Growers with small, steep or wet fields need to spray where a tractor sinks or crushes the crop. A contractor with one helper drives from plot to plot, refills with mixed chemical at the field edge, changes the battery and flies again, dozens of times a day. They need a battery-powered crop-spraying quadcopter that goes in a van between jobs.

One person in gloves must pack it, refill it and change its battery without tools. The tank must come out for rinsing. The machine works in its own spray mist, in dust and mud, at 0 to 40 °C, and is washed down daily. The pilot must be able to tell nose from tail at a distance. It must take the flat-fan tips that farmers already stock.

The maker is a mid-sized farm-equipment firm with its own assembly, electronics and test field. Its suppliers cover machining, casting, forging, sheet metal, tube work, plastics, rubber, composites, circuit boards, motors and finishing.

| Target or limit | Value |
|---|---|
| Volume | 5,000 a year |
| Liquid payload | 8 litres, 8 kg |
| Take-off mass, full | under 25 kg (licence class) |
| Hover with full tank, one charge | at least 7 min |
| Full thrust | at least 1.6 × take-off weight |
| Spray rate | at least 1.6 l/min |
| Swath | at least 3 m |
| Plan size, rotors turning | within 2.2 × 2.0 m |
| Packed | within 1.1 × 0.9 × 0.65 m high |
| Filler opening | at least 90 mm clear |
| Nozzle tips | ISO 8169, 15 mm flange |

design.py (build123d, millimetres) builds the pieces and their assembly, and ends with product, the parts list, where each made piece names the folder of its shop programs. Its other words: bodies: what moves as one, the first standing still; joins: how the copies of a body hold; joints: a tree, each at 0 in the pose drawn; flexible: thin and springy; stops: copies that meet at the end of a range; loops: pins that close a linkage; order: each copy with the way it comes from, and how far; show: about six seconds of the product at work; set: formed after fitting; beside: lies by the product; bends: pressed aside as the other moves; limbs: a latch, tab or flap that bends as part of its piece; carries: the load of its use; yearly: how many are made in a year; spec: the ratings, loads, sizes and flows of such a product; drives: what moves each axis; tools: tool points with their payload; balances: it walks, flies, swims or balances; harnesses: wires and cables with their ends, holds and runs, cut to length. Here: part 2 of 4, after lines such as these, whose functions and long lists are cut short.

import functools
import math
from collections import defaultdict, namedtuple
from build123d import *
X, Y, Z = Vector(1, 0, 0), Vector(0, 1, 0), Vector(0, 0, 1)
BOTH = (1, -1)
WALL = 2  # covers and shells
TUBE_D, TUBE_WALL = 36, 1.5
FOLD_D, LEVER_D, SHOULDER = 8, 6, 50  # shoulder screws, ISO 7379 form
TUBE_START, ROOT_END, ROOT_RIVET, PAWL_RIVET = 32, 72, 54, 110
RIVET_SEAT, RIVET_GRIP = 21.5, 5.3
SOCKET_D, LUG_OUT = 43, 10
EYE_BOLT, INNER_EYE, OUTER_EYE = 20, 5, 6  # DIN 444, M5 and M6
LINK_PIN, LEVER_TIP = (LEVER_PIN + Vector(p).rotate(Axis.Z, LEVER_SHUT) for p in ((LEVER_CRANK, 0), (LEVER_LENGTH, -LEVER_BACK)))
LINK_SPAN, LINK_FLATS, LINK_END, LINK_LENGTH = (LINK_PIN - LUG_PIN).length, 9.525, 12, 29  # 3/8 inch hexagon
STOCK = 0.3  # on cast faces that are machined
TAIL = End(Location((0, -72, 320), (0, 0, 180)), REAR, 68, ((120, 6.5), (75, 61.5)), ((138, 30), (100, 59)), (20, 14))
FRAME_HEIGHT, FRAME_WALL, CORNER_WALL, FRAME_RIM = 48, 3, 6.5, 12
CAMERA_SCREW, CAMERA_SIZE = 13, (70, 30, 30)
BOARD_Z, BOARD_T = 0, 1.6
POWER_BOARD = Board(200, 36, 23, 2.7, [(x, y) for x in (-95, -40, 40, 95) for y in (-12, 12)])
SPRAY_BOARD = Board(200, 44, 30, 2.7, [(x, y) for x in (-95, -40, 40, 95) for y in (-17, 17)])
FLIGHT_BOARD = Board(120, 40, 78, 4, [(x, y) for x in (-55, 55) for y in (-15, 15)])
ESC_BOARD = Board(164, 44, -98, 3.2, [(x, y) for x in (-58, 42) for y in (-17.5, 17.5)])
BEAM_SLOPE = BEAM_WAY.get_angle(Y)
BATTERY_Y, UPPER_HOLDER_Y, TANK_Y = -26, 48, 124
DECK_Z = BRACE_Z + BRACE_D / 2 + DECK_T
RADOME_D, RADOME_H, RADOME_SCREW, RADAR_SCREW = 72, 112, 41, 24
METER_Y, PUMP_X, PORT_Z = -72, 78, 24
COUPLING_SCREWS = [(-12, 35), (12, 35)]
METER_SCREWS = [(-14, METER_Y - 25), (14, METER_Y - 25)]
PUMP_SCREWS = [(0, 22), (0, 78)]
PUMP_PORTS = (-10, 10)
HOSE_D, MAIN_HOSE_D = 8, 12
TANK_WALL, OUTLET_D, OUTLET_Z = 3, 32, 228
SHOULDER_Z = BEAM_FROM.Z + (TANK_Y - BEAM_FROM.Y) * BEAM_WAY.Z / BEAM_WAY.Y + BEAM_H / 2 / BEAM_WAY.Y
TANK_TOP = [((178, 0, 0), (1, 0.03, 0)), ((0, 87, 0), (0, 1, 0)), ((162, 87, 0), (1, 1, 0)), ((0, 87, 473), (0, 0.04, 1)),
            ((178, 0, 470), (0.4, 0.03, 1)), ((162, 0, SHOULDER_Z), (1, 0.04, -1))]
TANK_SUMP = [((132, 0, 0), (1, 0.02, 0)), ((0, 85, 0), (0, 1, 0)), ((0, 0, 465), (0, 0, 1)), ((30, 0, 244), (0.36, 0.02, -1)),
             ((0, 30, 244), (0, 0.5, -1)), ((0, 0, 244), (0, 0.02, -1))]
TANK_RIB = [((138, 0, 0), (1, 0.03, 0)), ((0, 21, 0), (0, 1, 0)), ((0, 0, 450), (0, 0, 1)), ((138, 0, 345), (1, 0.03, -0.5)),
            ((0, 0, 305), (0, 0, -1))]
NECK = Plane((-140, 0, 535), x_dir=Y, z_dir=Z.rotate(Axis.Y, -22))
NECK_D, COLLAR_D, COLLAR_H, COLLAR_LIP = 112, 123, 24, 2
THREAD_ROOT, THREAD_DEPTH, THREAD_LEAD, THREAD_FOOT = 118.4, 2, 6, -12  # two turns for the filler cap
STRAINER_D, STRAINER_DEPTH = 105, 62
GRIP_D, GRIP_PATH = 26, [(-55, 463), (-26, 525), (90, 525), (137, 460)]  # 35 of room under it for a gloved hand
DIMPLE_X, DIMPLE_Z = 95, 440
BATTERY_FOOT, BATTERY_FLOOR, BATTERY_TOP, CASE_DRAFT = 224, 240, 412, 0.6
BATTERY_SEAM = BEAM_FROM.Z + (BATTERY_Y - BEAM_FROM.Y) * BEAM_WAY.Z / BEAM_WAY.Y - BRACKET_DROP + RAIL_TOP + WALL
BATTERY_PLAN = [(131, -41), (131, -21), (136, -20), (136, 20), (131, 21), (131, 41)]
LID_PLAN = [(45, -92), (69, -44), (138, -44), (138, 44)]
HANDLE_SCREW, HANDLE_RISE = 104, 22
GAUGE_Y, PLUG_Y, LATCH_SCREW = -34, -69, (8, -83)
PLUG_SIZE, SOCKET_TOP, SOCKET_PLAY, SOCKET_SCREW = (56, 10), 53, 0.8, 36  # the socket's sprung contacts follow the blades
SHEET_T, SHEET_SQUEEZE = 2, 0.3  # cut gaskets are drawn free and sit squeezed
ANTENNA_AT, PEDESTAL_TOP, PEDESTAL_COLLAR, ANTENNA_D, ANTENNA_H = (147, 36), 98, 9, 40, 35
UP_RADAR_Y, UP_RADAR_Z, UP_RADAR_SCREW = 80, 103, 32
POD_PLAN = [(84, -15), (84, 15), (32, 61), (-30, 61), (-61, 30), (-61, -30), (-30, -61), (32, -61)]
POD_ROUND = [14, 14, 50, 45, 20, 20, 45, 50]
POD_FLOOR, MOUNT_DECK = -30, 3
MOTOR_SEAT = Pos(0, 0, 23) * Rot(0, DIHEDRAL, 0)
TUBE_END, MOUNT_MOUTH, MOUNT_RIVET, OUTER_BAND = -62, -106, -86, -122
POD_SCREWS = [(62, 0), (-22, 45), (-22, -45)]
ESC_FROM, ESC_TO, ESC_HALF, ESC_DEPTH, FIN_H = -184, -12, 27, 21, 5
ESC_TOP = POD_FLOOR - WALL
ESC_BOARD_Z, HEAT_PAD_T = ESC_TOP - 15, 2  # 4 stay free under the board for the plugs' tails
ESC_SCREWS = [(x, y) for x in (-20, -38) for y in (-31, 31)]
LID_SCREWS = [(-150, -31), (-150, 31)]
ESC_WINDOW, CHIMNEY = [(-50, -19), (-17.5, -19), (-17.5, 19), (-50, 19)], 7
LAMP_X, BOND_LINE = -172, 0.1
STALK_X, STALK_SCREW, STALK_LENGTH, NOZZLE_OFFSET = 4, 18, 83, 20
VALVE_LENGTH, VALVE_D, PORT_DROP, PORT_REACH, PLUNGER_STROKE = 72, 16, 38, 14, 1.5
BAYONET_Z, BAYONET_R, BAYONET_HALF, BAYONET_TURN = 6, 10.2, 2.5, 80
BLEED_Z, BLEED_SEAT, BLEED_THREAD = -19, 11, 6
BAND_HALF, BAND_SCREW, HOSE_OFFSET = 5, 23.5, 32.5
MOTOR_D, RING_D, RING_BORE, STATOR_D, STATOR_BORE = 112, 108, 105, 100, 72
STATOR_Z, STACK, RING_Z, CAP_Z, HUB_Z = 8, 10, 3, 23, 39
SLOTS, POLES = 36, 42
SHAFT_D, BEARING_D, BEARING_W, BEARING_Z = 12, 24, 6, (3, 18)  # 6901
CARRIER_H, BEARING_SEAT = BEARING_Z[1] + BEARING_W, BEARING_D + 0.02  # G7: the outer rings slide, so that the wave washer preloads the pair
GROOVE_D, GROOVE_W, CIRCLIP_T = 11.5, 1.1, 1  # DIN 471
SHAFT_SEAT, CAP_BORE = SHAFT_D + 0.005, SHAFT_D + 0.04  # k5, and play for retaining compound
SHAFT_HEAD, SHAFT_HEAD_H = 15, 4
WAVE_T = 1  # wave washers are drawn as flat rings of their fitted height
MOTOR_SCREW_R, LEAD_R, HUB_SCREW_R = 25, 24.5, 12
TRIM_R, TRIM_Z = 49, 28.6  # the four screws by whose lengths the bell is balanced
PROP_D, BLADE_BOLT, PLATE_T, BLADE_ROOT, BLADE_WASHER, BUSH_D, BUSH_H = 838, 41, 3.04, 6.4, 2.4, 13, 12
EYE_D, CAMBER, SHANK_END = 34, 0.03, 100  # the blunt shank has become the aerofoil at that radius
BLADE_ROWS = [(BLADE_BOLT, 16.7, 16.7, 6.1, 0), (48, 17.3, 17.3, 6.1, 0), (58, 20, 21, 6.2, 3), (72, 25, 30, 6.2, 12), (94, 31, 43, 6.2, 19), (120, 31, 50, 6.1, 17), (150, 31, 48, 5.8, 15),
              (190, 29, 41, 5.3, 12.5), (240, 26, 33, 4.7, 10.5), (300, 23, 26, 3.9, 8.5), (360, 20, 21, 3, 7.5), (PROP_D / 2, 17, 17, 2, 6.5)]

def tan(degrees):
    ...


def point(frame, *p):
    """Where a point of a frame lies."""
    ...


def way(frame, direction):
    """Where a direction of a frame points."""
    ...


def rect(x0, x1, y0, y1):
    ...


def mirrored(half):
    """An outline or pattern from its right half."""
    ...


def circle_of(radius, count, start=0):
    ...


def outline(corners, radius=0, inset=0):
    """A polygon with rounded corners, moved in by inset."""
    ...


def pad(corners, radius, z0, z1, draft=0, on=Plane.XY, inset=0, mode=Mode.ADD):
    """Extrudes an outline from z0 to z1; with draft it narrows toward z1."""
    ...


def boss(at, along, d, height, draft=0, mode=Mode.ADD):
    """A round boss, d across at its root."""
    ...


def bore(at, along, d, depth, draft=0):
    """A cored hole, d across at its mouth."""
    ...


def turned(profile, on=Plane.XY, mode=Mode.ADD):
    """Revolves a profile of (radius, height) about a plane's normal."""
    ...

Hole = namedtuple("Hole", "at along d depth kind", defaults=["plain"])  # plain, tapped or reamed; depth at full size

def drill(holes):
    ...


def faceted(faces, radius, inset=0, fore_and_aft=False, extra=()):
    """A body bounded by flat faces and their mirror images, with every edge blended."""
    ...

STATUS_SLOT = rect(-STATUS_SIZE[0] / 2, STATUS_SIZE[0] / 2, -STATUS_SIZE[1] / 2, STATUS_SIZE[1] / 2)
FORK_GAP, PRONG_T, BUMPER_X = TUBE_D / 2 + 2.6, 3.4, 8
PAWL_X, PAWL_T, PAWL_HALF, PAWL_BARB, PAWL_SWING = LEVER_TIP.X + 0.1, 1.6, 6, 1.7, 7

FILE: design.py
PAWL_HOLES = [Hole((PAWL_RIVET, -RIVET_SEAT, 0), Y, 4.1, 5)]


def make_lever_catch(raw=False):
    """A springy leg on the tube: its barb snaps over the lever's tip, and a thumb pushes it outward to free the lever."""
    face, back, root, hook = PAWL_X, PAWL_X + PAWL_T, -RIVET_SEAT, LEVER_TIP.Y - 0.3
    leg = [(back, -15), (face - 0.8, -15), (face - 0.8, root), (face, root - 0.8), (face, hook), (face - PAWL_BARB, hook), (face - PAWL_BARB, hook - 0.6), (face, hook - 4),
           (face, hook - 6), (back, hook - 6)]
    with BuildPart() as catch:
        pad(leg, 0, -PAWL_HALF, PAWL_HALF)
        pad(rect(root, -15, -PAWL_HALF + 0.2, PAWL_HALF - 0.2), 0, face, PAWL_RIVET - 6, 0.6, on=Plane.YZ, inset=(PAWL_RIVET - face) * tan(0.6) + 0.04)
        bore((face, 0, 0), -X, TUBE_D + 0.05, 20, -0.6)
        bore((face, 0, 0), X, TUBE_D + 0.05, 5)
        if not raw:
            drill(PAWL_HOLES)
    return catch.part


LINK_HOLES = [Hole((LINK_END, 0, 0), X, INNER_EYE, 10, "tapped"), Hole((LINK_END + LINK_LENGTH, 0, 0), -X, OUTER_EYE, 10, "tapped")]


def make_lock_link():
    """A differential screw between two right-hand eye bolts, 0.2 a turn, set so that the shut lever presses the arm on its stop with 600 N."""
    with BuildPart() as link:
        with BuildSketch(Plane.YZ.offset(LINK_END)):
            RegularPolygon(LINK_FLATS / 2, 6, major_radius=False)
        extrude(amount=LINK_LENGTH)
        drill(LINK_HOLES)
    return link.part


def make_arm_tube(arm):
    """Roll-wrapped carbon tube, bought cut to length and drilled."""
    with BuildPart() as tube:
        with BuildSketch(Plane.YZ.offset(TUBE_START)):
            Circle(TUBE_D / 2)
            Circle(TUBE_D / 2 - TUBE_WALL, mode=Mode.SUBTRACT)
        extrude(amount=arm.length + TUBE_END - TUBE_START)
        for k in BOTH:
            bore((arm.length + MOUNT_RIVET, 0, 0), Y * k, 4.1, TUBE_D)
            bore((ROOT_RIVET, 0, 0), (0, k, tan(arm.roll)), 4.1, TUBE_D)
            bore((PAWL_RIVET, 0, 0), (0, k, -tan(arm.roll)), 4.1, TUBE_D)
    return tube.part


BUNG_T, BUNG_BORE, BUNG_SLIT, BUNG_D = 4, 7, 2.2, TUBE_D - 2 * TUBE_WALL + 0.8


def make_tube_bung():
    """Goes round the threaded harness by its slit, which shuts as the bung is pushed into the tube's end."""
    with BuildPart() as bung:
        turned(rect(BUNG_BORE / 2, BUNG_D / 2, -BUNG_T / 2, BUNG_T / 2))
        pad(rect(-BUNG_D, 0, -BUNG_SLIT / 2, BUNG_SLIT / 2), 0, -BUNG_T, BUNG_T, mode=Mode.SUBTRACT)
    return bung.part


BAND_EAR = 4.4
BAND_HOLES = [Hole((0, BAND_SCREW, BAND_EAR), -Z, 3.2, 2 * BAND_EAR + 1)]


def make_hose_band(raw=False):
    """A figure of eight round tube and hose, drawn shut by the screw through its waist."""
    with BuildPart() as band:
        boss((0, 0, 0), X, TUBE_D + 3.6, BAND_HALF, 1)
        boss((0, HOSE_OFFSET, 0), X, HOSE_D + 3.6, BAND_HALF, 1)
        pad(rect(TUBE_D / 2 - 1, HOSE_OFFSET, -BAND_EAR, BAND_EAR), 0, 0, BAND_HALF, 0.5, on=Plane.YZ)
        bore((0, 0, 0), X, TUBE_D, BAND_HALF, -0.5)
        bore((0, HOSE_OFFSET, 0), X, HOSE_D, BAND_HALF, -0.5)
        pad(rect(0, HOSE_OFFSET, -0.8, 0.8), 0, 0, BAND_HALF, -1, on=Plane.YZ, mode=Mode.SUBTRACT)
        mirror(about=Plane.YZ)
        if not raw:
            drill(BAND_HOLES)
    return band.part


# ---------------------------------------------------------------- arm tip

def mount_form(share=0):
    deck, wall = Plane(MOTOR_SEAT), share * WALL
    levels = [(Plane.XY.offset(-share), wall), (deck.offset(-7 - share), wall + 0.6), (deck.offset(-share * MOUNT_DECK), 6 + 0.2 * share)]
    return loft([plane * outline(POD_PLAN, POD_ROUND, inset) for plane, inset in levels], ruled=True, mode=Mode.PRIVATE)


MOUNT_HOLES = [*[Hole(point(MOTOR_SEAT, x, y, 0), -way(MOTOR_SEAT, Z), 4.5, MOUNT_DECK + 1) for x, y in circle_of(MOTOR_SCREW_R, 4, 45)],
               *[Hole((MOUNT_RIVET, k * SOCKET_D / 2, 0), Y * -k, 4.1, 6) for k in BOTH], *[Hole((x, y, 0), Z, 3, 8, "tapped") for x, y in POD_SCREWS]]
MOUNT_WAYS = [(0, 0, 20), (LEAD_R, 0, 15)]  # under the shaft, and for the motor's leads; the deck is shut over the controller's plugs
SOCKET_ROOT = TUBE_END + 6
MOUNT_GIRDER = [(TUBE_END + 3, 19.6, 0), (-30, 24.4, 4), (24, 24.4, 12), (52, 24.4, 16)]  # x, y and the lower edge's z


def mount_girder():
    """A rib from the socket's flank past the motor's screws."""
    sections = [Plane.YZ.offset(x) * outline([(y - 0.9, z), (y + 0.9, z), (y + 1.5, 32), (y - 1.5, 32)]) for x, y, z in MOUNT_GIRDER]
    return loft(sections, ruled=True, mode=Mode.PRIVATE)


def make_motor_mount(raw=False):
    with BuildPart() as mount:
        add(mount_form())
        add(mount_form(1), mode=Mode.SUBTRACT)
        with BuildPart():
            add(mount_girder())
            mirror(about=Plane.XZ)
            pad(rect(TUBE_END, SOCKET_ROOT, -23, 23), 0, 0, 32, -1)  # the bulkhead in which girders and socket meet
            for x, y in POD_SCREWS:
                boss((x, y, 0), Z, 6.2, 30, -1)
            add(mount_form(0.7), mode=Mode.INTERSECT)
        boss((SOCKET_ROOT, 0, 0), -X, SOCKET_D + 0.7, SOCKET_ROOT - MOUNT_MOUTH, 0.8)
        turned([(0, SOCKET_ROOT + 1), (14.6, SOCKET_ROOT + 1), (15, TUBE_END), (TUBE_D / 2 + 0.05, TUBE_END), (TUBE_D / 2 + 0.45, MOUNT_MOUTH + 0.6), (TUBE_D / 2 + 1, MOUNT_MOUTH), (0, MOUNT_MOUTH)],
               Plane.YZ, Mode.SUBTRACT)
        for x, y, d in MOUNT_WAYS:
            bore(point(MOTOR_SEAT, x, y, 0) - Z * 16, Z, d + 0.8, 20, 1.5)
        if not raw:
            drill(MOUNT_HOLES)
    return mount.part


def guard_form(inset=0):
    levels = [(inset, inset * 0.85), (POD_FLOOR + 3 + 0.4 * inset, 3.6 + inset), (POD_FLOOR + inset, 6.5 + 0.5 * inset)]
    with BuildPart(mode=Mode.PRIVATE) as form:
        loft([Plane.XY.offset(z) * outline(POD_PLAN, POD_ROUND, i) for z, i in levels], ruled=True)
        for x, y in POD_SCREWS:  # wells for the screws
            bore((x, y, inset - WALL), -Z, 7 + 2 * inset, 40, -1)
    return form.part


GUARD_RIBS = [*[rect(x - 0.9, x + 0.9, -60, 60) for x in (-14.5, 22)], *[rect(-60, 22, y - 0.9, y + 0.9) for y in (-23, 23)], *[rect(-14.5, 22, y - 0.9, y + 0.9) for y in (-9, 9)]]
GUARD_DRAINS = [(26, 12), *[(x, k * y) for x, y in ((-47, 27), (-10, 36), (-10, 16)) for k in BOTH]]


def make_motor_guard():
    floor = POD_FLOOR + WALL
    with BuildPart() as guard:
        add(guard_form())
        add(guard_form(WALL), mode=Mode.SUBTRACT)
        bore((TUBE_END + 8, 0, 0.5), -X, SOCKET_D + 2, 20)
        for x, y in POD_SCREWS:
            bore((x, y, 0), -Z, 3.4, WALL)
        for x, y in ESC_SCREWS + [(STALK_X, k * STALK_SCREW) for k in BOTH]:
            boss((x, y, floor - 0.5), Z, 6.6, 8, 1)
            bore((x, y, floor + 8), -Z, 2.3, 8 + WALL)
        with BuildPart():  # ribs that box the stalk in and keep water from the controller's window
            for rib in GUARD_RIBS:
                pad(rib, 0, floor - 0.5, floor + 7, 1)
            boss((STALK_X, 0, floor - 0.5), Z, 18, 7.4, 1)
            add(guard_form(WALL / 2), mode=Mode.INTERSECT)
        pad(ESC_WINDOW, 4, floor + 0.1, POD_FLOOR - 1, 2, inset=-1.9, mode=Mode.SUBTRACT)
        bore((STALK_X, 0, floor + 8), -Z, 14.6, 8 + WALL, 1)
        for x, y in GUARD_DRAINS:
            bore((x, y, floor), -Z, 3, WALL)
    return guard.part


ESC_PLAN = rect(ESC_FROM, ESC_TO, -ESC_HALF, ESC_HALF)
LAMP_WINDOW = rect(LAMP_X - 6, LAMP_X + 6, -19, 19)
HEAT_PAD = rect(-128, -68, -20, 20)


def make_esc_case():
    """The speed controller's finned tray."""
    bottom = ESC_TOP - ESC_DEPTH
    with BuildPart() as case:
        pad(ESC_PLAN, 5, ESC_TOP, bottom, 2)
        for x, y in ESC_SCREWS + LID_SCREWS:
            pad(rect(x - 4.5, x + 4.5, y - 5 - (y > 0), y + 5 + (y < 0)), 3, ESC_TOP, ESC_TOP - 5, 2)
            bore((x, y, ESC_TOP), -Z, 3.5 if (x, y) in ESC_SCREWS else 2.6, 5, 1.5)
        pad(ESC_PLAN, 5, ESC_TOP, bottom + WALL, 2, inset=1.6, mode=Mode.SUBTRACT)
        pad(HEAT_PAD, 2, bottom + 1, ESC_BOARD_Z - HEAT_PAD_T, 10, inset=-1)
        for x in range(-124, -66, 7):
            pad(rect(x - 1.1, x + 1.1, 2 - ESC_HALF, ESC_HALF - 2), 0.9, bottom + 0.5, bottom - FIN_H, 3)
        for x, y in ESC_BOARD.screws:
            boss((x + ESC_BOARD.middle, y, ESC_BOARD_Z), -Z, 6, 4.5, -3)
            boss((x + ESC_BOARD.middle, y, bottom + 0.5), -Z, 6.4, 2, 3)
            bore((x + ESC_BOARD.middle, y, ESC_BOARD_Z), -Z, 2.6, 5.6, 1.5)
        pad(LAMP_WINDOW, 3, bottom + WALL + 0.1, bottom - 1, 3, mode=Mode.SUBTRACT)
    return case.part


def make_esc_lid():
    """Its lip is bedded in silicone in the tray, and its chimney stands above the motor guard's drained floor."""
    with BuildPart() as lid:
        pad(ESC_PLAN, 5, ESC_TOP, POD_FLOOR, 2)
        for x, y in ESC_SCREWS + LID_SCREWS:
            pad(rect(x - 4.5, x + 4.5, y - 5 - (y > 0), y + 5 + (y < 0)), 3, ESC_TOP, POD_FLOOR, 2)
            bore((x, y, ESC_TOP), Z, 3.3, WALL)
        for x in (ESC_FROM + 12, ESC_FROM + 44):  # saddles under the tube
            pad(rect(x - 0.8, x + 0.8, -12, 12), 0, POD_FLOOR - 0.5, -14.5, 1)
        bore((ESC_FROM, 0, 0), X, TUBE_D + 0.2, 60)
        pad(ESC_PLAN, 5, ESC_TOP, ESC_TOP - 2, 4, inset=1.75)
        pad(ESC_PLAN, 5, ESC_TOP, ESC_TOP - 3, -2, inset=3.2, mode=Mode.SUBTRACT)
        pad(ESC_WINDOW, 4, POD_FLOOR, POD_FLOOR + CHIMNEY, 1, inset=-1.5)
        pad(ESC_WINDOW, 4, ESC_TOP - 1, POD_FLOOR + CHIMNEY + 1, -1, mode=Mode.SUBTRACT)
    return lid.part


def lens_form(inset=0):
    with BuildPart(mode=Mode.PRIVATE) as form:
        pad(rect(-10, 10, -24, 24), 7, inset, inset - 14, 8, inset=inset * (1 - tan(8)))
        fillet(form.faces().sort_by(Axis.Z)[0].edges(), 3.5 - inset)
    return form.part


def make_lamp_lens():
    with BuildPart() as lens:
        add(lens_form())
        add(lens_form(WALL), mode=Mode.SUBTRACT)
        bore((-3, 12, 0), -Z, 2, 15)  # the controller's drain
    return lens.part


STALK_EYE, STALK_SKIRT, STALK_FLANGE, SEAL_T = 4.4, 7, 4, 1.5
STALK_HOLES = [Hole((12, 0, 14 - STALK_LENGTH), -X, 7, 24)]
EYE_PLAN = rect(-12, 12, -11, NOZZLE_OFFSET + 12)


def make_nozzle_stalk(raw=False):
    """A hollow post with a skirted eye beside its foot for the valve."""
    with BuildPart() as stalk:
        boss((0, 0, 0), -Z, 24, STALK_LENGTH - 1, 1.2)
        pad([(0, -STALK_SCREW - 13), (16, 0), (0, STALK_SCREW + 13), (-16, 0)], [5, 10, 5, 10], 0, -STALK_FLANGE)
        boss((0, 0, -STALK_FLANGE), -Z, 26.4, 2.5, 35)
        with BuildPart():
            pad(EYE_PLAN, 11.9, -STALK_LENGTH - STALK_SKIRT, STALK_EYE - STALK_LENGTH)
            for k in BOTH:  # draft beside the seal's seat
                split(bisect_by=Plane((8 * k, 0, STALK_EYE - STALK_LENGTH), z_dir=(k * tan(5), 0, 1)), keep=Keep.BOTTOM)
        pad(EYE_PLAN, 11.9, -STALK_LENGTH, -STALK_LENGTH - STALK_SKIRT, -1, inset=3.5, mode=Mode.SUBTRACT)
        bore((0, 0, 0), -Z, 19.2, STALK_LENGTH - STALK_EYE, 1.4)
        bore((0, NOZZLE_OFFSET, -STALK_LENGTH), Z, 10.4, STALK_EYE, 1)
        for k in BOTH:
            bore((0, k * STALK_SCREW, 0), -Z, 3.3, STALK_FLANGE)
        if not raw:
            drill(STALK_HOLES)
    return stalk.part


SEAT_X = -1  # the valve's seat
VALVE_HOLES = [Hole((0, 0, 0), -Z, 10, 13.5, "tapped"), Hole((-PORT_REACH, 0, -PORT_DROP), X, 12, 7.5, "tapped"), Hole((BLEED_SEAT, 0, BLEED_Z), -X, 5, BLEED_SEAT - 1.5, "tapped")]
VALVE_SLOT = rect(0.85, 3.6, -2.6, 2.6)


def valve_chamber():
    return turned([(0, -PORT_REACH - 30), (5.8, -PORT_REACH - 30), (5.35, 9 - PORT_REACH), (4.5, SEAT_X), (1.2, SEAT_X), (1.2, 1), (0, 1)], Plane.YZ.shift_origin((0, 0, -PORT_DROP)), Mode.PRIVATE)


def make_valve_body(raw=False):
    """Liquid comes down into the side chamber, passes the seat in its floor and goes on down to the tip."""
    r, end = VALVE_D / 2, -VALVE_LENGTH
    with BuildPart() as body:
        turned([(0, 0), (r, 0), (r, -14), (r - 1.5, -17), (r - 1.5, -48), (r, -51), (r, end + 12.5), (15, end + 12), (15, end + 10), (r, end + 9.6), (r, end), (0, end)])
        for k in BOTH:
            pad(rect(-BAYONET_HALF, BAYONET_HALF, end + BAYONET_Z - 3.2, end + BAYONET_Z), 1.4, k * (r - 1), k * BAYONET_R, 0.6, on=Plane.XZ)
        boss((0, 0, -PORT_DROP), -X, 12.6, 8, -15)
        boss((-8, 0, -PORT_DROP), -X, 18, PORT_REACH - 8)
        boss((0, 0, BLEED_Z), X, 10, BLEED_SEAT)
        bore((0, 0, 0), -Z, 8.9, PORT_DROP - 7.5, 0.5)
        bore((BLEED_SEAT, 0, BLEED_Z), -X, 4, BLEED_SEAT - 2, 0.6)
        bore((-2.6, 0, 8 - PORT_DROP), -Z, 2.6, 5)
        add(valve_chamber(), mode=Mode.SUBTRACT)
        pad(VALVE_SLOT, 1, -PORT_DROP - 8, 5.5 - PORT_DROP, 0.6, mode=Mode.SUBTRACT)
        bore((0, 0, end), Z, 9.2, VALVE_LENGTH - PORT_DROP - 7.5, 0.5)
        if not raw:
            drill(VALVE_HOLES)
    return body.part


GASKET_FREE, GASKET_T, TIP_FLANGE, TIP_D = 3, 2.6, 2.4, 15  # ISO 8169 fan tip; the gasket is drawn free and sits squeezed
TIP_SEAT, NOZZLE_CAP_TOP = -GASKET_T - TIP_FLANGE, 9
BAYONET_TRACK = [(0, 0), (8, 0), (15, -0.2), (24, -0.2), (BAYONET_TURN, 1.3)]  # degrees from the seat, and the roof's height over the lug: ramps of 10 degrees


def nozzle_cap_bore(floor):
    with BuildPart(mode=Mode.PRIVATE) as room:
        boss((0, 0, NOZZLE_CAP_TOP), -Z, VALVE_D + 0.6, NOZZLE_CAP_TOP - floor, 0.6)
    return room.part


def make_nozzle_cap():
    """A bayonet cap: the body's lugs ride over a detent into their seats, where the gasket keeps them; origin on the body's end."""
    r, top, bottom = VALVE_D / 2, NOZZLE_CAP_TOP, TIP_SEAT - WALL
    with BuildPart() as cap:
        turned([(0, top), (18, top), (17.8, top - WALL), (r + 4.2, top - WALL), (r + 3.9, bottom), (0, bottom)])
        for x, y in circle_of(1, 8):
            loft([Plane((0, 0, z), x_dir=(x, y, 0), z_dir=Z) * outline(rect(r + 1, reach, -half, half)) for z, reach, half in ((7.5, 17.5, 1.2), (bottom + 1, 13, 0.9))], ruled=True)
        with BuildPart(mode=Mode.SUBTRACT):  # the lugs' way in, ramp, detent and seat
            pad(rect(-BAYONET_HALF, BAYONET_HALF, -20, 20), 0, top, bottom, -0.6, on=Plane.XY.rotated((0, 0, BAYONET_TURN)), inset=-0.3)
            for turn in (0, 180):
                pad(rect(0, BAYONET_HALF, 0, 20), 0, BAYONET_Z, bottom, -0.6, on=Plane.XY.rotated((0, 0, turn)), inset=-0.3)
                loft([Rot(0, 0, turn + angle) * (Plane.YZ * outline(rect(6, 14, bottom, BAYONET_Z + rise))) for angle, rise in BAYONET_TRACK], ruled=True)
            boss((0, 0, bottom), Z, 2 * BAYONET_R + 0.9, top - bottom, 0.6, Mode.INTERSECT)
            add(nozzle_cap_bore(bottom), mode=Mode.SUBTRACT)
        add(nozzle_cap_bore(TIP_SEAT), mode=Mode.SUBTRACT)
        bore((0, 0, TIP_SEAT), -Z, 10.3, WALL, -2)
    return cap.part


# ---------------------------------------------------------------- motor

CARRIER_HOLES = [Hole((x, y, 0), Z, 4, 11, "tapped") for x, y in circle_of(MOTOR_SCREW_R, 4, 45)]
CARRIER_D, CARRIER_WAIST, STATOR_PLAY = 76, 21, 0.04


def make_stator_carrier(raw=False):
    s, rim, seat = STOCK * raw, (STATOR_BORE - STATOR_PLAY) / 2, BEARING_SEAT / 2
    low, high, top = BEARING_Z[0] + BEARING_W, BEARING_Z[1] - WAVE_T, STATOR_Z + STACK
    with BuildPart() as carrier:
        turned([(seat - s, -s), (CARRIER_D / 2, -s), (CARRIER_D / 2 - 0.2, STATOR_Z), (rim + 1.8 * s, STATOR_Z), (rim + s, top), (33.8, top), (33.2, 2.5), (15.4, 2.5), (14.8, CARRIER_H),
                (seat - s, CARRIER_H), (seat - 1.8 * s, high), (CARRIER_WAIST / 2 + 0.3, high), (CARRIER_WAIST / 2, low), (seat - 2 * s, low)])
        for x, y in circle_of(MOTOR_SCREW_R, 4, 45):
            boss((x, y, 2), Z, 8.4, 7, 2)
        for x, y in circle_of(1, 8, 22.5):  # cooling fins
            pad(rect(14, 34.5, -1.1, 1.1), 0, 2, top - 2, 1.5, on=Plane((0, 0, 0), x_dir=(x, y, 0), z_dir=Z))
        for x, y in circle_of(LEAD_R, 4):
            bore((x, y, -1), Z, 13.9, 4, -3)
        if not raw:
            bore((0, 0, 0), Z, BEARING_D + 1, 0.6, 45)
            bore((0, 0, CARRIER_H), -Z, BEARING_D + 1, 0.6, 45)
            drill(CARRIER_HOLES)
    return carrier.part


CAP_HOLES = [Hole((x, y, HUB_Z), -Z, 3, 7.5, "tapped") for x, y in circle_of(HUB_SCREW_R, 4, 45)] + [Hole((x, y, TRIM_Z), -Z, 3, 6, "tapped") for x, y in circle_of(TRIM_R, 4, 45)]
CAP_SPIGOT, CAP_SPIGOT_H, HUB_D = RING_BORE - 0.06, 3, 36


def make_rotor_cap(raw=False):
    s, r, spigot, low = STOCK * raw, MOTOR_D / 2, CAP_SPIGOT / 2, CAP_Z - CAP_SPIGOT_H
    with BuildPart() as cap:
        with BuildSketch(Plane.XZ):
            with BuildLine():
                Polyline((HUB_D / 2 + 0.2, 32), (HUB_D / 2, HUB_Z + s), (CAP_BORE / 2 - 2.4 * s, HUB_Z + s), (CAP_BORE / 2 - s, CARRIER_H - s), (7.8, CARRIER_H - s), (8.4, HUB_Z - 6), (15.4, HUB_Z - 6), (15.6, 30.2))
                ThreePointArc((15.6, 30.2), (35, 28.7), (50.8, 25.6))
                Polyline((50.8, 25.6), (51.1, low), (spigot + s, low), (spigot + 1.4 * s, CAP_Z), (r, CAP_Z), (r - 0.1, CAP_Z + 2.4), (r - 1.2, CAP_Z + 3.5))
                ThreePointArc((r - 1.2, CAP_Z + 3.5), (36, 30.4), (HUB_D / 2 + 0.2, 32))
            make_face()
        revolve(axis=Axis.Z)
        for x, y in circle_of(TRIM_R, 4, 45):
            boss((x, y, TRIM_Z - 2), Z, 6.6, 2, 3)
            boss((x, y, TRIM_Z - 2), -Z, 6.6, 2.5, 3)
        if not raw:
            drill(CAP_HOLES)
    return cap.part


GROOVE_Z = BEARING_Z[0] - CIRCLIP_T
SHAFT_PROFILE = [(SHAFT_SEAT / 2 - 0.5, 0), (SHAFT_SEAT / 2, 0.5), (SHAFT_SEAT / 2, HUB_Z), (SHAFT_HEAD / 2, HUB_Z), (SHAFT_HEAD / 2, HUB_Z + SHAFT_HEAD_H)]


def make_motor_shaft():
    with BuildPart() as shaft:
        turned([(0, 0), *SHAFT_PROFILE, (0, HUB_Z + SHAFT_HEAD_H)])
        turned(rect(GROOVE_D / 2, SHAFT_D, GROOVE_Z, GROOVE_Z + GROOVE_W), mode=Mode.SUBTRACT)
    return shaft.part


def make_wound_stator():
    with BuildPart() as stator:
        with BuildSketch(Plane.XY.offset(STATOR_Z)):
            Circle(STATOR_BORE / 2 + 3)
            with PolarLocations(44, SLOTS):
                Rectangle(11.8, 3.4)
            Circle(STATOR_BORE / 2, mode=Mode.SUBTRACT)
        extrude(amount=STACK)
        with BuildSketch(Plane.XY.offset(STATOR_Z - 2.5)):
            with PolarLocations(44, SLOTS):
                Rectangle(8.4, 6.4)
        extrude(amount=STACK + 5)
    return stator.part


def make_magnet_ring():
    with BuildPart() as ring:
        turned(rect(RING_BORE / 2, RING_D / 2, RING_Z, CAP_Z))
        with BuildSketch(Plane.XY.offset(STATOR_Z - 1)):
            with PolarLocations(STATOR_D / 2 + 1.7, POLES):
                Rectangle(2.4, 6)
        extrude(amount=STACK + 2)
    return ring.part


# ---------------------------------------------------------------- propeller

TOP_PLATE = mirrored([(20, -10), (30, -15), (BLADE_BOLT + 15, -15), (BLADE_BOLT + 15, 15), (30, 15), (20, 10)])
TOP_PLATE_ROUND = [15, 15, 14, 14, 15, 15] * 2
HUB_PLATE = mirrored([(12, -18), (24, -12), (BLADE_BOLT + 12, -12), (BLADE_BOLT + 12, 12), (24, 12), (12, 18)])
HUB_PLATE_ROUND = [15, 15, 11, 11, 15, 15] * 2
TOP_PLATE_HOLES = [(k * BLADE_BOLT, 0, 5.2) for k in BOTH]
HUB_PLATE_HOLES = [*TOP_PLATE_HOLES, (0, 0, SHAFT_HEAD + 0.2), *[(x, y, 3.3) for x, y in circle_of(HUB_SCREW_R, 4, 45)]]


def clamp_plate(corners, radii, holes):
    with BuildPart() as plate:
        pad(corners, radii, 0, PLATE_T)
        for x, y, d in holes:
            bore((x, y, 0), Z, d, PLATE_T)
    return plate.part


def make_top_plate():
    return clamp_plate(TOP_PLATE, TOP_PLATE_ROUND, TOP_PLATE_HOLES)


def make_hub_plate():
    return clamp_plate(HUB_PLATE, HUB_PLATE_ROUND, HUB_PLATE_HOLES)


def blade_point(row, hand, share, face=0):
    """A point of a blade's section: share of the chord from the leading edge, on the upper (1) or lower (-1) face."""
    radius, lead, trail, thick, angle = row
    aerofoil = math.sin(math.pi / 2 * min((radius - BLADE_BOLT) / (SHANK_END - BLADE_BOLT), 1)) ** 2
    sharp, blunt = 2.6 * math.sqrt(share) * (1 - share) * (thick - 0.7) + 0.7, 2 * math.sqrt(share * (1 - share)) * (thick - 2.8) + 2.8
    depth = (aerofoil * sharp + (1 - aerofoil) * blunt) / 2
    y = lead - share * (lead + trail)
    camber = aerofoil * 4 * CAMBER * (lead + trail) * (share * (1 - share) - 0.15)
    return Vector(radius - BLADE_BOLT, hand * y, y * tan(angle) + camber + face * depth)


def blade_section(row, hand):
    shares = (0, 0.03, 0.1, 0.22, 0.4, 0.6, 0.78, 0.9, 0.97, 1)
    upper, lower = ([blade_point(row, hand, s, face) for s in shares] for face in BOTH)
    steps = [math.acos(1 - 2 * s) + s for s in shares]
    return Face(Wire([Edge.make_spline(upper, parameters=steps), Edge.make_line(upper[-1], lower[-1]), Edge.make_spline(lower, parameters=steps), Edge.make_line(lower[0], upper[0])]))


def make_anticlockwise_blade():
    half, r = BLADE_ROOT / 2, EYE_D / 2
    with BuildPart() as blade:
        loft([blade_section(row, 1) for row in BLADE_ROWS])
        turned([(0, -half), (r - 2, -half), (r - 0.2, -2), (r, 0), (r - 0.2, 2), (r - 2, half), (0, half)])  # the eye is solid, as it carries 3 kN at full speed
        split(bisect_by=Plane.YZ.offset(0.5 - r), keep=Keep.TOP)  # flat for the gate
        bore((0, 0, -half), Z, BUSH_D + 0.3, BLADE_ROOT, 0.5)
    return blade.part


def make_clockwise_blade():
    with BuildPart() as blade:
        add(mirror(make_anticlockwise_blade(), Plane.XZ, mode=Mode.PRIVATE))
    return blade.part


# ---------------------------------------------------------------- tank

def blend(body, feature, radius):
    """Two solids as one, with a fillet where they meet."""
    joined = body + feature
    return joined.fillet(radius, new_edges(body, feature, combined=joined)) if radius else joined

@functools.cache
def tank_form(inset=0):
    """The tank's outside, or its room."""
    shoulders = [((0, 0, SHOULDER_Z), (0, -0.03, -1)), ((0, 0, SHOULDER_Z), tuple(-Z.rotate(Axis.X, BEAM_SLOPE)))]
    with BuildPart(mode=Mode.PRIVATE) as form:
        with BuildLine(Plane.XZ) as path:
            FilletPolyline(*GRIP_PATH, radius=26)
        with BuildSketch(Plane(path.wire() @ 0, z_dir=path.wire() % 0)):
            Circle(GRIP_D / 2 - inset)
        grip = sweep(path=path.wire(), mode=Mode.PRIVATE)
        neck = boss(NECK.origin, -NECK.z_dir, NECK_D - 2 * inset, 94, mode=Mode.PRIVATE)
        outlet = boss((0, 0, OUTLET_Z + inset), Z, OUTLET_D - 2 * inset, 30, mode=Mode.PRIVATE)
        top = blend(blend(faceted(TANK_TOP, 12, inset, True, shoulders), neck, 6 + inset), grip, 5 + inset)
        sump = blend(blend(faceted(TANK_SUMP, 16, inset, True), faceted(TANK_RIB, 6, inset, True), 2 + inset), outlet, 2 + inset)
        add(blend(top, sump, 2 + inset))
        for side in BOTH:
            dimple = rect(side * DIMPLE_X - 16, side * DIMPLE_X + 16, DIMPLE_Z - 5, DIMPLE_Z + 5)
            pad(dimple, 4, 84.5 - inset, 90, -45, on=Plane.XZ, inset=-0.4 * inset, mode=Mode.SUBTRACT)
    return form.part


TANK_DRAIN, TANK_MOUTH = Hole((0, 0, OUTLET_Z), Z, 20, TANK_WALL + 2), Hole(NECK.origin, -NECK.z_dir, 107.1, TANK_WALL + 1)


def make_tank():
    with BuildPart() as tank:
        add(tank_form())
        add(tank_form(TANK_WALL), mode=Mode.SUBTRACT)
        drill([TANK_DRAIN, TANK_MOUTH])
    return tank.part


def filler_thread(turns, play=0):
    """The ridge that winds up the collar, turn by turn."""
    root, crest = THREAD_ROOT / 2 - 0.5, THREAD_ROOT / 2 + THREAD_DEPTH + play
    section = Plane.XZ * outline([(root, -1.6 - play), (crest, -0.5 - play), (crest, 0.5 + play), (root, 1.6 + play)])
    turn = sweep(section, Edge.make_helix(THREAD_LEAD, THREAD_LEAD, root), is_frenet=True, mode=Mode.PRIVATE)
    return [Pos(0, 0, THREAD_FOOT + k * THREAD_LEAD) * turn for k in turns]


def make_neck_collar():
    """The filler's threaded rim, welded over the tank's neck; the strainer lies flush in it. Origin on the neck's rim."""
    r, root, inner, top, foot = COLLAR_D / 2, THREAD_ROOT / 2, NECK_D / 2, COLLAR_LIP + WALL, COLLAR_LIP - COLLAR_H
    with BuildPart() as collar:
        turned([(STRAINER_D / 2 + 0.2, COLLAR_LIP), (inner + 0.3, COLLAR_LIP), (inner + 0.4, top), (root, top), (root, foot + 6), (r, foot + 5), (r, foot),
                (inner + 2.2, foot), (inner + 2, foot + 3), (inner + 0.3, foot + 5), (inner, 0), (STRAINER_D / 2 + 0.3, 0)])
        for turn in filler_thread(range(2)):
            add(turn)
    return collar.part


def strainer_form(inset=0):
    r = STRAINER_D / 2 - inset
    return turned([(0, WALL + inset), (r + 0.1, WALL + inset), (r - 0.4, -18), (r - 16, inset - STRAINER_DEPTH), (0, inset - STRAINER_DEPTH)], mode=Mode.PRIVATE)


def make_strainer():
    """A basket of four ribs in the filler neck that carries the gauze."""
    with BuildPart() as basket:
        add(strainer_form())
        boss((0, 0, 0), Z, STRAINER_D + 7, WALL, 2)
        add(strainer_form(WALL), mode=Mode.SUBTRACT)
        for x, y in circle_of(1, 4, 60):
            pad(rect(2, 70, 2, 70), 0, 6 - STRAINER_DEPTH, -20, 1, on=Plane((0, 0, 0), x_dir=(x, y, 0), z_dir=Z), mode=Mode.SUBTRACT)
    return basket.part


# ---------------------------------------------------------------- battery

def case_form(inset=0):
    with BuildPart(mode=Mode.PRIVATE) as form:
        pad(mirrored(BATTERY_PLAN), [9, 0, 0, 0, 0, 9] * 2, BATTERY_SEAM + inset, BATTERY_FLOOR + inset, CASE_DRAFT, inset=inset)
        for x, y in mirrored([(119, -29), (119, 29)]):  # feet
            boss((x, y, BATTERY_FLOOR + 4), -Z, 18 - 2 * inset, BATTERY_FLOOR + 4 - BATTERY_FOOT - inset, 4)
    return form.part


PLUG_PLAN = rect(-PLUG_SIZE[0] / 2, PLUG_SIZE[0] / 2, PLUG_Y - PLUG_SIZE[1] / 2, PLUG_Y + PLUG_SIZE[1] / 2)
SOCKET_PLAN, SOCKET_Y = [(x, y - PLUG_Y) for x, y in PLUG_PLAN], TAIL.place.position.Y - BATTERY_Y - PLUG_Y
LID_ROUND = [8, 4, 10, 10, 10, 10, 4, 8]


def make_battery_case():
    with BuildPart() as case:
        add(case_form())
        pad(mirrored(LID_PLAN), LID_ROUND, BATTERY_SEAM, BATTERY_SEAM - WALL, 2)
        pad(mirrored(LID_PLAN), LID_ROUND, BATTERY_SEAM, BATTERY_SEAM + 2, 5, inset=WALL + 0.2)  # the tongue that locates the lid
        pad(mirrored(LID_PLAN), LID_ROUND, BATTERY_SEAM, BATTERY_SEAM + 3, -2, inset=WALL + 1.6, mode=Mode.SUBTRACT)
        add(case_form(WALL), mode=Mode.SUBTRACT)
        for x, y in mirrored([LATCH_SCREW]):
            boss((x, y, BATTERY_SEAM), Z, 6.2, 6, 1)
            bore((x, y, BATTERY_SEAM - WALL), Z, 2.25, 6 + WALL, -0.5)
        pad(PLUG_PLAN, 2, BATTERY_SEAM - WALL - 1, BATTERY_SEAM + 1, 2, inset=-0.4, mode=Mode.SUBTRACT)
    return case.part


def lid_form(inset=0):
    levels = [(BATTERY_SEAM - inset, inset), (BATTERY_TOP - 5 - 0.4 * inset, 1 + inset), (BATTERY_TOP - inset, 5 + 0.5 * inset)]
    with BuildPart(mode=Mode.PRIVATE) as form:
        loft([Plane.XY.offset(z) * outline(mirrored(LID_PLAN), LID_ROUND, i) for z, i in levels], ruled=True)
        pad(rect(-19, 19, -110, -84), 2, BATTERY_TOP - 7 - inset, BATTERY_TOP + 1, -5, inset=-inset, mode=Mode.SUBTRACT)  # room for the latch
        pad(rect(-16, 16, -81, -50), 3, BATTERY_TOP - 3, BATTERY_TOP + 2.4 - inset, 10, inset=inset)  # thumb rest
        for k in BOTH:  # corner pads
            pad(rect(k * 120 - 9, k * 120 + 9, 22, 36), 3, BATTERY_TOP - 3, BATTERY_TOP + 1.5 - inset, 10, inset=inset)
        pad(rect(-78, 78, -16, 26), 8, BATTERY_TOP - 6 - inset, BATTERY_TOP + 1, -40, inset=-0.5 * inset, mode=Mode.SUBTRACT)  # room for the fingers
    return form.part


GAUGE_PLAN = rect(-34, 34, GAUGE_Y - 7, GAUGE_Y + 7)


def make_battery_lid():
    with BuildPart() as lid:
        add(lid_form())
        add(lid_form(WALL), mode=Mode.SUBTRACT)
        for k in BOTH:  # bosses for the handle, guards beside the latch, and ribs beside the handle's feet
            boss((k * HANDLE_SCREW, 0, BATTERY_TOP - 1), -Z, 8.6, 12, 1)
            bore((k * HANDLE_SCREW, 0, BATTERY_TOP), -Z, 3.2, 14, -0.5)
            pad(rect(k * 23 - 1, k * 23 + 1, -88, -50), 0.8, BATTERY_TOP - 0.5, BATTERY_TOP + 4, 3)
            for y in (-14, 14):
                pad(rect(k * HANDLE_SCREW - 14, k * HANDLE_SCREW + 14, y - 0.9, y + 0.9), 0.7, BATTERY_TOP - 0.5, BATTERY_TOP + 3, 3)
        pad(GAUGE_PLAN, 4, BATTERY_TOP - WALL - 0.1, BATTERY_TOP + 1, mode=Mode.SUBTRACT)
    return lid.part


GAUGE_SEAL, SOCKET_SEAL = (GAUGE_PLAN, 4, 0.3, -2.7), (SOCKET_PLAN, 2, -3, -5.8)  # outline, its corners, inner and outer edge


def flat_gasket(plan, radius, inner, outer):
    with BuildPart() as gasket:
        pad(plan, radius, 0, SHEET_T, inset=outer)
        pad(plan, radius, 0, SHEET_T, inset=inner, mode=Mode.SUBTRACT)
    return gasket.part


def make_gauge_gasket():
    return flat_gasket(*GAUGE_SEAL)


def make_socket_gasket():
    return flat_gasket(*SOCKET_SEAL)


HANDLE_T = 4


def handle_arch(lift=0, both=20):
    """All that lies under the handle's underside, raised by lift."""
    foot = HANDLE_SCREW - 12
    with BuildPart(mode=Mode.PRIVATE) as arch:
        with BuildSketch(Plane.XZ):
            with BuildLine():
                ThreePointArc((-foot, lift), (0, HANDLE_RISE + lift), (foot, lift))
                Polyline((foot, lift), (200, lift), (200, -60), (-200, -60), (-200, lift), (-foot, lift))
            make_face()
        extrude(amount=both, both=True)
    return arch.part


def make_battery_handle():
    with BuildPart() as handle:
        pad(rect(-HANDLE_SCREW - 11, HANDLE_SCREW + 11, -12, 12), 5, 0, 40, 1.5)
        add(handle_arch(HANDLE_T), mode=Mode.INTERSECT)
        add(handle_arch(), mode=Mode.SUBTRACT)
        for k in BOTH:
            bore((k * HANDLE_SCREW, 0, 0), Z, 4.5, HANDLE_T, -1)
    return handle.part


LATCH_T, LATCH_HALF, LATCH_SWING = 2.4, 16, 6
CATCH_Y = TAIL.place.position.Y - TAIL.depth + FRAME_RIM - BATTERY_Y  # the edge of the tail frame's window
CATCH_Z = TAIL.place.position.Z + FRAME_HEIGHT - FRAME_WALL - BATTERY_TOP - 0.6
LATCH_BACK, LATCH_FOOT, LATCH_BEND = CATCH_Y + 0.5, BATTERY_SEAM - WALL - BATTERY_TOP, -66
LATCH_HOLES = [Hole((k * LATCH_SCREW[0], LATCH_SCREW[1], LATCH_FOOT - LATCH_T), Z, 3.2, LATCH_T + 1) for k in BOTH]


def make_battery_latch(raw=False):
    """A springy U under the battery's nose; a thumb draws its free leg toward the handle, and the barb leaves the tail frame's rim."""
    back, foot, low, post = LATCH_BACK, LATCH_FOOT, LATCH_BEND, LID_PLAN[0][1] + 1
    inside = [(-78, foot), (post, foot), (post, low + 2), (post - 2, low), (back + 4.4, low), (back + LATCH_T, low + 2), (back + 3.4, CATCH_Z), (back + 3.4, -3), (back + 6, 0)]
    thumb = [(back + 9, 0), (back + 9, LATCH_T), (back + 4, LATCH_T), (back, -2)]
    barb = [(back, CATCH_Z), (back - 1.7, CATCH_Z), (back - 1.7, CATCH_Z - 1), (back, CATCH_Z - 6)]
    section = [*inside, *thumb, *barb, (back, low + 1), (back + 3, low - 2), (post, low - 2), (post + 3, low + 1), (post + 3, foot - LATCH_T), (-78, foot - LATCH_T)]
    with BuildPart() as latch:
        pad(section, 0, 0, LATCH_HALF, 0.5, on=Plane.YZ)
        mirror(about=Plane.YZ)
        if not raw:
            drill(LATCH_HOLES)
    return latch.part


# ---------------------------------------------------------------- boards

BOARD_ROUND = 3
SOCKET_PINS = [*[(pin, k * x, y, 3) for pin, k in ((1, -1), (2, 1)) for x in (9, 14, 19, 24) for y in (-2.5, 2.5)], (3, 0, -2, 1), (4, 0, 2, 1)]  # number, x, y, hole


def bare_board(board, holes=()):
    with BuildPart() as laminate:
        with BuildSketch():
            RectangleRounded(board.length, board.width, BOARD_ROUND)
            with Locations(*board.screws):
                Circle(board.hole / 2, mode=Mode.SUBTRACT)
        extrude(amount=BOARD_T)
        for x, y, d in holes:
            bore((x, y, 0), Z, d, BOARD_T)
    return laminate.part


SOCKET_HOLES = [(k * SOCKET_SCREW, 0, 3.2) for k in BOTH]


def make_power_board():
    return bare_board(POWER_BOARD, [*SOCKET_HOLES, *[pin[1:] for pin in SOCKET_PINS]])


def make_spray_board():
    return bare_board(SPRAY_BOARD)


def make_flight_board():
    return bare_board(FLIGHT_BOARD)


def make_esc_board():
    return bare_board(ESC_BOARD)


# ---------------------------------------------------------------- bought parts

CAP_HEAD = {3: 5.5, 4: 7, 5: 8.5}  # ISO 4762
BUTTON_HEAD = {3: 5.7, 4: 7.6, 5: 9.5}  # ISO 7380
NUT = {3: (5.5, 2.4, 4), 4: (7, 3.2, 5), 5: (8, 4.7, 6.2), 6: (10, 5.2, 7)}  # ISO 10511: flats, hexagon, height
WASHER = {5: (5.3, 10, 1), 6: (6.4, 12, 1.6)}  # ISO 7089


def make_cap_screw(d, length):
    with BuildPart() as screw:
        turned([(0, -length), (0.38 * d, -length), (d / 2, 0.12 * d - length), (d / 2, 0), (CAP_HEAD[d] / 2, 0), (CAP_HEAD[d] / 2, d), (0, d)])
        pad(circle_of(0.45 * d, 6), 0, d, 0.45 * d, mode=Mode.SUBTRACT)
    return screw.part


def make_button_screw(d, length):
    r, h = BUTTON_HEAD[d] / 2, 0.55 * d
    with BuildPart() as screw:
        turned([(0, -length), (0.4 * d, -length), (d / 2, 0.1 * d - length), (d / 2, 0), (r, 0), (r, 0.15 * h), (0.85 * r, 0.5 * h), (0.45 * r, h), (0, h)])
        pad(circle_of(0.35 * d, 6), 0, h, 0.35 * h, mode=Mode.SUBTRACT)
    return screw.part


def make_tapping_screw(d, length):
    with BuildPart() as screw:
        turned([(0, -length), (0.1 * d, -length), (d / 2, 0.8 * d - length), (d / 2, 0), (0.95 * d, 0), (0.95 * d, 0.48 * d), (0.62 * d, 0.83 * d), (0, 0.83 * d)])
        for x, y in ((0.5 * d, 0.1 * d), (0.1 * d, 0.5 * d)):
            pad(rect(-x, x, -y, y), 0, d, 0.38 * d, mode=Mode.SUBTRACT)
    return screw.part


def make_nut(d, flats, hexagon, height):
    with BuildPart() as nut:
        pad(circle_of(flats / math.sqrt(3), 6), 0, 0, hexagon)
        boss((0, 0, 0), Z, 0.9 * flats, height)
        bore((0, 0, 0), Z, d, height)
    return nut.part


def make_ring(inside, outside, height):
    """Washers, spacers, gaskets and the rings of a bearing."""
    with BuildPart() as ring:
        turned(rect(inside / 2, outside / 2, 0, height))
    return ring.part


def make_pin(d, length):
    with BuildPart() as pin:
        boss((0, 0, 0), Z, d, length)
        chamfer(pin.edges().filter_by(GeomType.CIRCLE), 0.3)
    return pin.part


def make_rivet():
    with BuildPart() as rivet:
        turned([(0, 1.7), (2, 1.5), (4.2, 0.6), (4.2, 0), (2, 0), (2, -RIVET_GRIP), (2.9, -RIVET_GRIP), (2.9, -RIVET_GRIP - 2), (2, -RIVET_GRIP - 4), (0, -RIVET_GRIP - 4)])
    return rivet.part


def make_eye_bolt(d):
    """Origin in the eye, which lies along y."""
    width = d + 1
    with BuildPart() as bolt:
        boss((0, -width / 2, 0), Y, 2 * width, width)
        boss((0, 0, 0), -Z, d, EYE_BOLT)
        bore((0, -width / 2, 0), Y, d + 0.05, width)
    return bolt.part


SHOULDER_SCREW = {FOLD_D: (13, 5.5, 6, 11), LEVER_D: (10, 4.5, 5, 9.5)}  # head, its height, thread, its length


def make_shoulder_screw(d):
    (head, height, size, length), r = SHOULDER_SCREW[d], d / 2 - 0.015  # f9
    with BuildPart() as screw:
        turned([(0, -SHOULDER - length), (size / 2, -SHOULDER - length), (size / 2, -SHOULDER), (r - 0.3, -SHOULDER), (r, 0.3 - SHOULDER), (r, 0), (head / 2, 0),
                (head / 2, height - 0.8), (head / 2 - 0.8, height), (0, height)])
        pad(circle_of(0.29 * d, 6), 0, height, 0.4 * height, mode=Mode.SUBTRACT)
    return screw.part


def make_flanged_bush(inside, outside, length, flange_d, flange_t):
    """Origin under the flange; the length includes it."""
    with BuildPart() as bush:
        turned([(inside / 2, flange_t - length), (outside / 2, flange_t - length), (outside / 2, 0), (flange_d / 2, 0), (flange_d / 2, flange_t), (inside / 2, flange_t)])
    return bush.part


def make_fork_bumper():
    with BuildPart() as bumper:
        turned([(0, 4), (3, 4), (4, 3), (4, 0), (2, 0), (2, -PRONG_T), (2.7, -PRONG_T), (1.5, -PRONG_T - 1.5), (0, -PRONG_T - 1.5)])
    return bumper.part


def make_o_ring(inside, cord):
    with BuildPart() as ring:
        Torus((inside + cord) / 2, cord / 2)
    return ring.part


CLIP_T, CLIP_REACH = 1, 11


def make_hose_clip():
    with BuildPart() as clip:
        pad(rect(-5, CLIP_REACH, -5, 5), [4, 0, 0, 4], 0, 2 * CLIP_T)
        boss((CLIP_REACH, -5, HOSE_D / 2 + CLIP_T), Y, HOSE_D + 1.9 * CLIP_T, 10)
        bore((CLIP_REACH, -5, HOSE_D / 2 + CLIP_T), Y, HOSE_D, 10)
        bore((0, 0, 0), Z, 4.3, 2 * CLIP_T)
    return clip.part


def make_circlip():
    with BuildPart() as ring:
        with BuildSketch():
            with Locations((0, 0.4)):
                Circle(GROOVE_D / 2 + 1.4)
            with Locations((0, -6)):
                RectangleRounded(10, 4.4, 1.5)
            Circle(GROOVE_D / 2, mode=Mode.SUBTRACT)
            Rectangle(3.3, 12, align=(Align.CENTER, Align.MAX), mode=Mode.SUBTRACT)
        extrude(amount=CIRCLIP_T)
    return ring.part


FITTING_TOP, FITTING_THREAD, FITTING_Z = 20, 19, STALK_EYE + 2 * SEAL_T


def make_hose_fitting():
    with BuildPart() as fitting:
        boss((0, 0, 0), -Z, 10, FITTING_THREAD)
        pad(circle_of(8, 6), 0, 0, 5)
        boss((0, 0, 0), Z, 10, 9)
        pad(circle_of(7.5, 6), 1, 8, FITTING_TOP)  # union nut
        bore((0, 0, FITTING_TOP), -Z, 4.5, 40)
    return fitting.part


COIL_D, COIL_LENGTH, COIL_LEAD, COIL_THREAD = 30, 41, 32, 7.5


def make_valve_coil():
    """Origin on the valve body's port, z outward."""
    with BuildPart() as coil:
        boss((0, 0, 0), Z, COIL_D, COIL_LENGTH)
        fillet(coil.edges().filter_by(GeomType.CIRCLE), 2)
        boss((0, 0, COIL_LENGTH - 6), Z, COIL_D + 2, 3)
        boss((0, 0, 0), -Z, 12, COIL_THREAD)
        boss((0, 0, COIL_LEAD), X, 7, COIL_D / 2 + 4)
        bore((0, 0, 20), -Z, 6.1, 20 + COIL_THREAD)
    return coil.part


def make_valve_plunger():
    with BuildPart() as plunger:
        boss((0, 0, -PORT_REACH - SEAL_T - SEAT_X), Z, 4.4, 8)
        boss((0, 0, 20 - PLUNGER_STROKE), -Z, 6, 26)
    return plunger.part


def make_bleed_valve():
    """Lets the air out of the hose; origin on its seat."""
    with BuildPart() as valve:
        boss((0, 0, 0), -Z, 5, BLEED_THREAD)
        pad(circle_of(5, 6), 0, 0, 3)
        pad(rect(-9, 9, -2, 2), 1.5, 3, 9, 3)  # wing
    return valve.part


def make_fan_tip():
    with BuildPart() as tip:
        turned([(3, 0), (TIP_D / 2, 0), (TIP_D / 2, -TIP_FLANGE), (5, -TIP_FLANGE), (5, -9), (4, -10), (0.4, -10), (0.4, -8), (3, -6)])
        pad(rect(-0.5, 0.5, -6, 6), 0, -9, -11, -20, mode=Mode.SUBTRACT)
    return tip.part


SPOT_X, BEZEL_SCREW = 23, 11.5


def make_camera():
    """Origin on its top face; it looks along y."""
    w, d, h = CAMERA_SIZE
    with BuildPart() as camera:
        pad(rect(-w / 2, w / 2, -h, 0), 8, -d / 2, d / 2, on=Plane.XZ)
        boss((0, d / 2, -h / 2), Y, 22, 5, 10)
        bore((0, d / 2 + 5, -h / 2), -Y, 15, 2, 40)
        for k in BOTH:
            bore((k * SPOT_X, d / 2, -h / 2), -Y, 16, 4)
            bore((k * CAMERA_SCREW, 0, 0), -Z, 3, 8)
    return camera.part


def make_spotlight():
    with BuildPart() as reflector:
        turned([(0, 0), (8, 0), (8, 4), (7, 4), (2.5, 1), (2, 2.2), (0, 2.8)])
    return reflector.part


def make_bezel_screw():
    """The head of one of the camera's own screws."""
    with BuildPart() as head:
        turned([(0, 0), (1.9, 0), (1.6, 0.7), (0.9, 1.1), (0, 1.1)])
        pad(circle_of(0.7, 6), 0, 1.1, 0.4, mode=Mode.SUBTRACT)
    return head.part


ANTENNA_STUD = 10


def make_antenna():
    with BuildPart() as antenna:
        boss((0, 0, 0), Z, ANTENNA_D + 2, ANTENNA_H, 2)
        fillet(antenna.edges().sort_by(Axis.Z)[-1], 4)
        boss((0, 0, 0), -Z, 12, ANTENNA_STUD)
    return antenna.part


def make_status_lamp():
    with BuildPart() as lamp:
        pad(STATUS_SLOT, 3, -WALL, -0.8, inset=0.1)
        pad(rect(-25, 25, -8, 4), 2, -WALL, -WALL - 4)
    return lamp.part


def make_lamp_dot():
    with BuildPart() as dot:
        turned([(0, 0), (2.6, 0), (2.2, 0.8), (1.2, 1.3), (0, 1.4)])
    return dot.part


def make_upward_radar():
    with BuildPart() as radar:
        pad(rect(-20, 20, -26, 26), 4, -10, 6)
        pad(rect(-5, 5, -UP_RADAR_SCREW - 5, UP_RADAR_SCREW + 5), 4, -2, 0)
        for k in BOTH:
            bore((0, k * UP_RADAR_SCREW, 0), -Z, 3.2, 2)
    return radar.part


def make_radar_base():
    with BuildPart() as base:
        boss((0, 0, 0), -Z, 62, 14)
        boss((0, 0, -14), -Z, 36, 12)
        bore((0, 0, -26), Z, 8.05, 14)
        for x, y in circle_of(RADAR_SCREW, 2):
            bore((x, y, 0), -Z, 3, 8)
    return base.part


def make_radar_antenna():
    with BuildPart() as antenna:
        boss((0, 0, -12), -Z, 8, 18)
        boss((0, 0, -26.1), -Z, 30, 4)
        pad(rect(-29, 29, -5, 5), 2, -30, -92)
    return antenna.part


PUMP_HEAD, PUMP_LENGTH, PORT_LENGTH, PORT_D, PUSH_IN = 22, 100, 5, 19, 12


def push_in(mouth, inward):
    """A push-in port for the suction hose; its collet and seal are not drawn"""
    bore(mouth, inward, MAIN_HOSE_D + 0.2, PUSH_IN)


def make_pump(side):
    """Origin under the head's middle; the motor runs along y, the inlet faces inboard and the two outlets outboard"""
    with BuildPart() as pump:
        pad(rect(-PUMP_HEAD, PUMP_HEAD, 2, 2 * PORT_Z - 2), 6, -20, 20, on=Plane.XZ)
        boss((0, 20, PORT_Z), Y, 42, PUMP_LENGTH - 20)
        pad(rect(-10, 10, 14, 86), 3, 0, 8)
        bore((0, 8, PORT_Z), Y, 22.1, 80)
        bore((0, PUMP_LENGTH, PORT_Z), -Y, 6.1, 20)
        for k, y in [(-side, 0), *[(side, y) for y in PUMP_PORTS]]:
            port = Plane((k * PUMP_HEAD, y, PORT_Z), x_dir=Z, z_dir=X * k)
            pad(circle_of(PORT_D / 2, 6), 1, 0, PORT_LENGTH, on=port)
            bore(port.origin + port.z_dir * PORT_LENGTH, -port.z_dir, HOSE_D + 0.2, PUSH_IN)
        push_in((-side * (PUMP_HEAD + PORT_LENGTH), 0, PORT_Z), X * side)
        for x, y in PUMP_SCREWS:
            bore((x, y, 0), Z, 4, 10)
    return pump.part


def make_pump_rotor():
    with BuildPart() as rotor:
        boss((0, 8.1, 0), Y, 6, PUMP_LENGTH - 9)
        boss((0, 12, 1.5), Y, 16, 6)  # the eccentric that works the diaphragm
        boss((0, 87.9, 0), -Y, 22, 40)
    return rotor.part


METER_HALF = (22, 12)


def make_flow_meter():
    with BuildPart() as meter:
        pad(rect(-METER_HALF[0], METER_HALF[0], METER_Y - METER_HALF[1], METER_Y + METER_HALF[1]), 3, 0, 38)
        pad(rect(-20, 20, METER_Y - 31, METER_Y), 5, 0, 9)
        boss((-METER_HALF[0] - PORT_LENGTH, METER_Y, PORT_Z), X, PORT_D, 2 * (METER_HALF[0] + PORT_LENGTH))
        boss((0, METER_Y, PORT_Z), Y, PORT_D, METER_HALF[1] + PORT_LENGTH)
        bore((-40, METER_Y, PORT_Z), X, 8, 80)
        bore((0, METER_Y, PORT_Z), Y, 7.5, 40)
        push_in((0, METER_Y + METER_HALF[1] + PORT_LENGTH, PORT_Z), -Y)
        for side in BOTH:
            push_in((side * (METER_HALF[0] + PORT_LENGTH), METER_Y, PORT_Z), X * -side)
        for x, y in METER_SCREWS:
            bore((x, y, 0), Z, 4, 9)
    return meter.part


COUPLING_D, COUPLING_BORE, OUTLET_GROOVE = 44, 26.25, 21  # the 3 mm cord is squeezed by an eighth
OUTLET_FLANGE, OUTLET_NOSE, OUTLET_SEAL_Z, OUTLET_FLOAT = 3, 24, -18.5, 6  # the tank may sit that much high or low and still seal


def make_tank_coupling():
    step_z, r, cup = OUTLET_Z - DECK_Z - OUTLET_FLANGE - OUTLET_FLOAT, COUPLING_BORE / 2, OUTLET_D / 2 + 1.5
    with BuildPart() as coupling:
        pad(rect(-18, 18, 0, 41), 5, 0, 9)
        boss((0, 0, 0), Z, COUPLING_D, step_z + 17)
        boss((0, 0, PORT_Z), -Y, PORT_D, COUPLING_D / 2 + PORT_LENGTH)
        turned([(0, 10), (r, 10), (r, step_z - 3), (r + 1, step_z), (cup, step_z + 1), (cup, step_z + 14), (cup + 2.5, step_z + 17), (0, step_z + 17)], mode=Mode.SUBTRACT)
        bore((0, 0, PORT_Z), -Y, 8, 40)
        push_in((0, -COUPLING_D / 2 - PORT_LENGTH, PORT_Z), Y)
        for x, y in COUPLING_SCREWS:
            bore((x, y, 0), Z, 4, 9)
    return coupling.part


def make_outlet_valve():
    """Its nose seals in the coupling, which pushes it open."""
    nose = COUPLING_BORE / 2 - 0.15
    with BuildPart() as valve:
        turned([(5, -OUTLET_NOSE), (nose - 2.5, -OUTLET_NOSE), (nose, 2.5 - OUTLET_NOSE), (nose, -OUTLET_FLANGE), (14, -OUTLET_FLANGE), (14, 0), (10, 0), (10, 12), (5, 12)])
        turned(rect(OUTLET_GROOVE / 2, nose + 1, OUTLET_SEAL_Z - 1.9, OUTLET_SEAL_Z + 1.9), mode=Mode.SUBTRACT)
    return valve.part


FILLER_SEAT, FILLER_GASKET, FILLER_RIM = COLLAR_LIP + WALL + 2.4, 3, THREAD_FOOT - 2
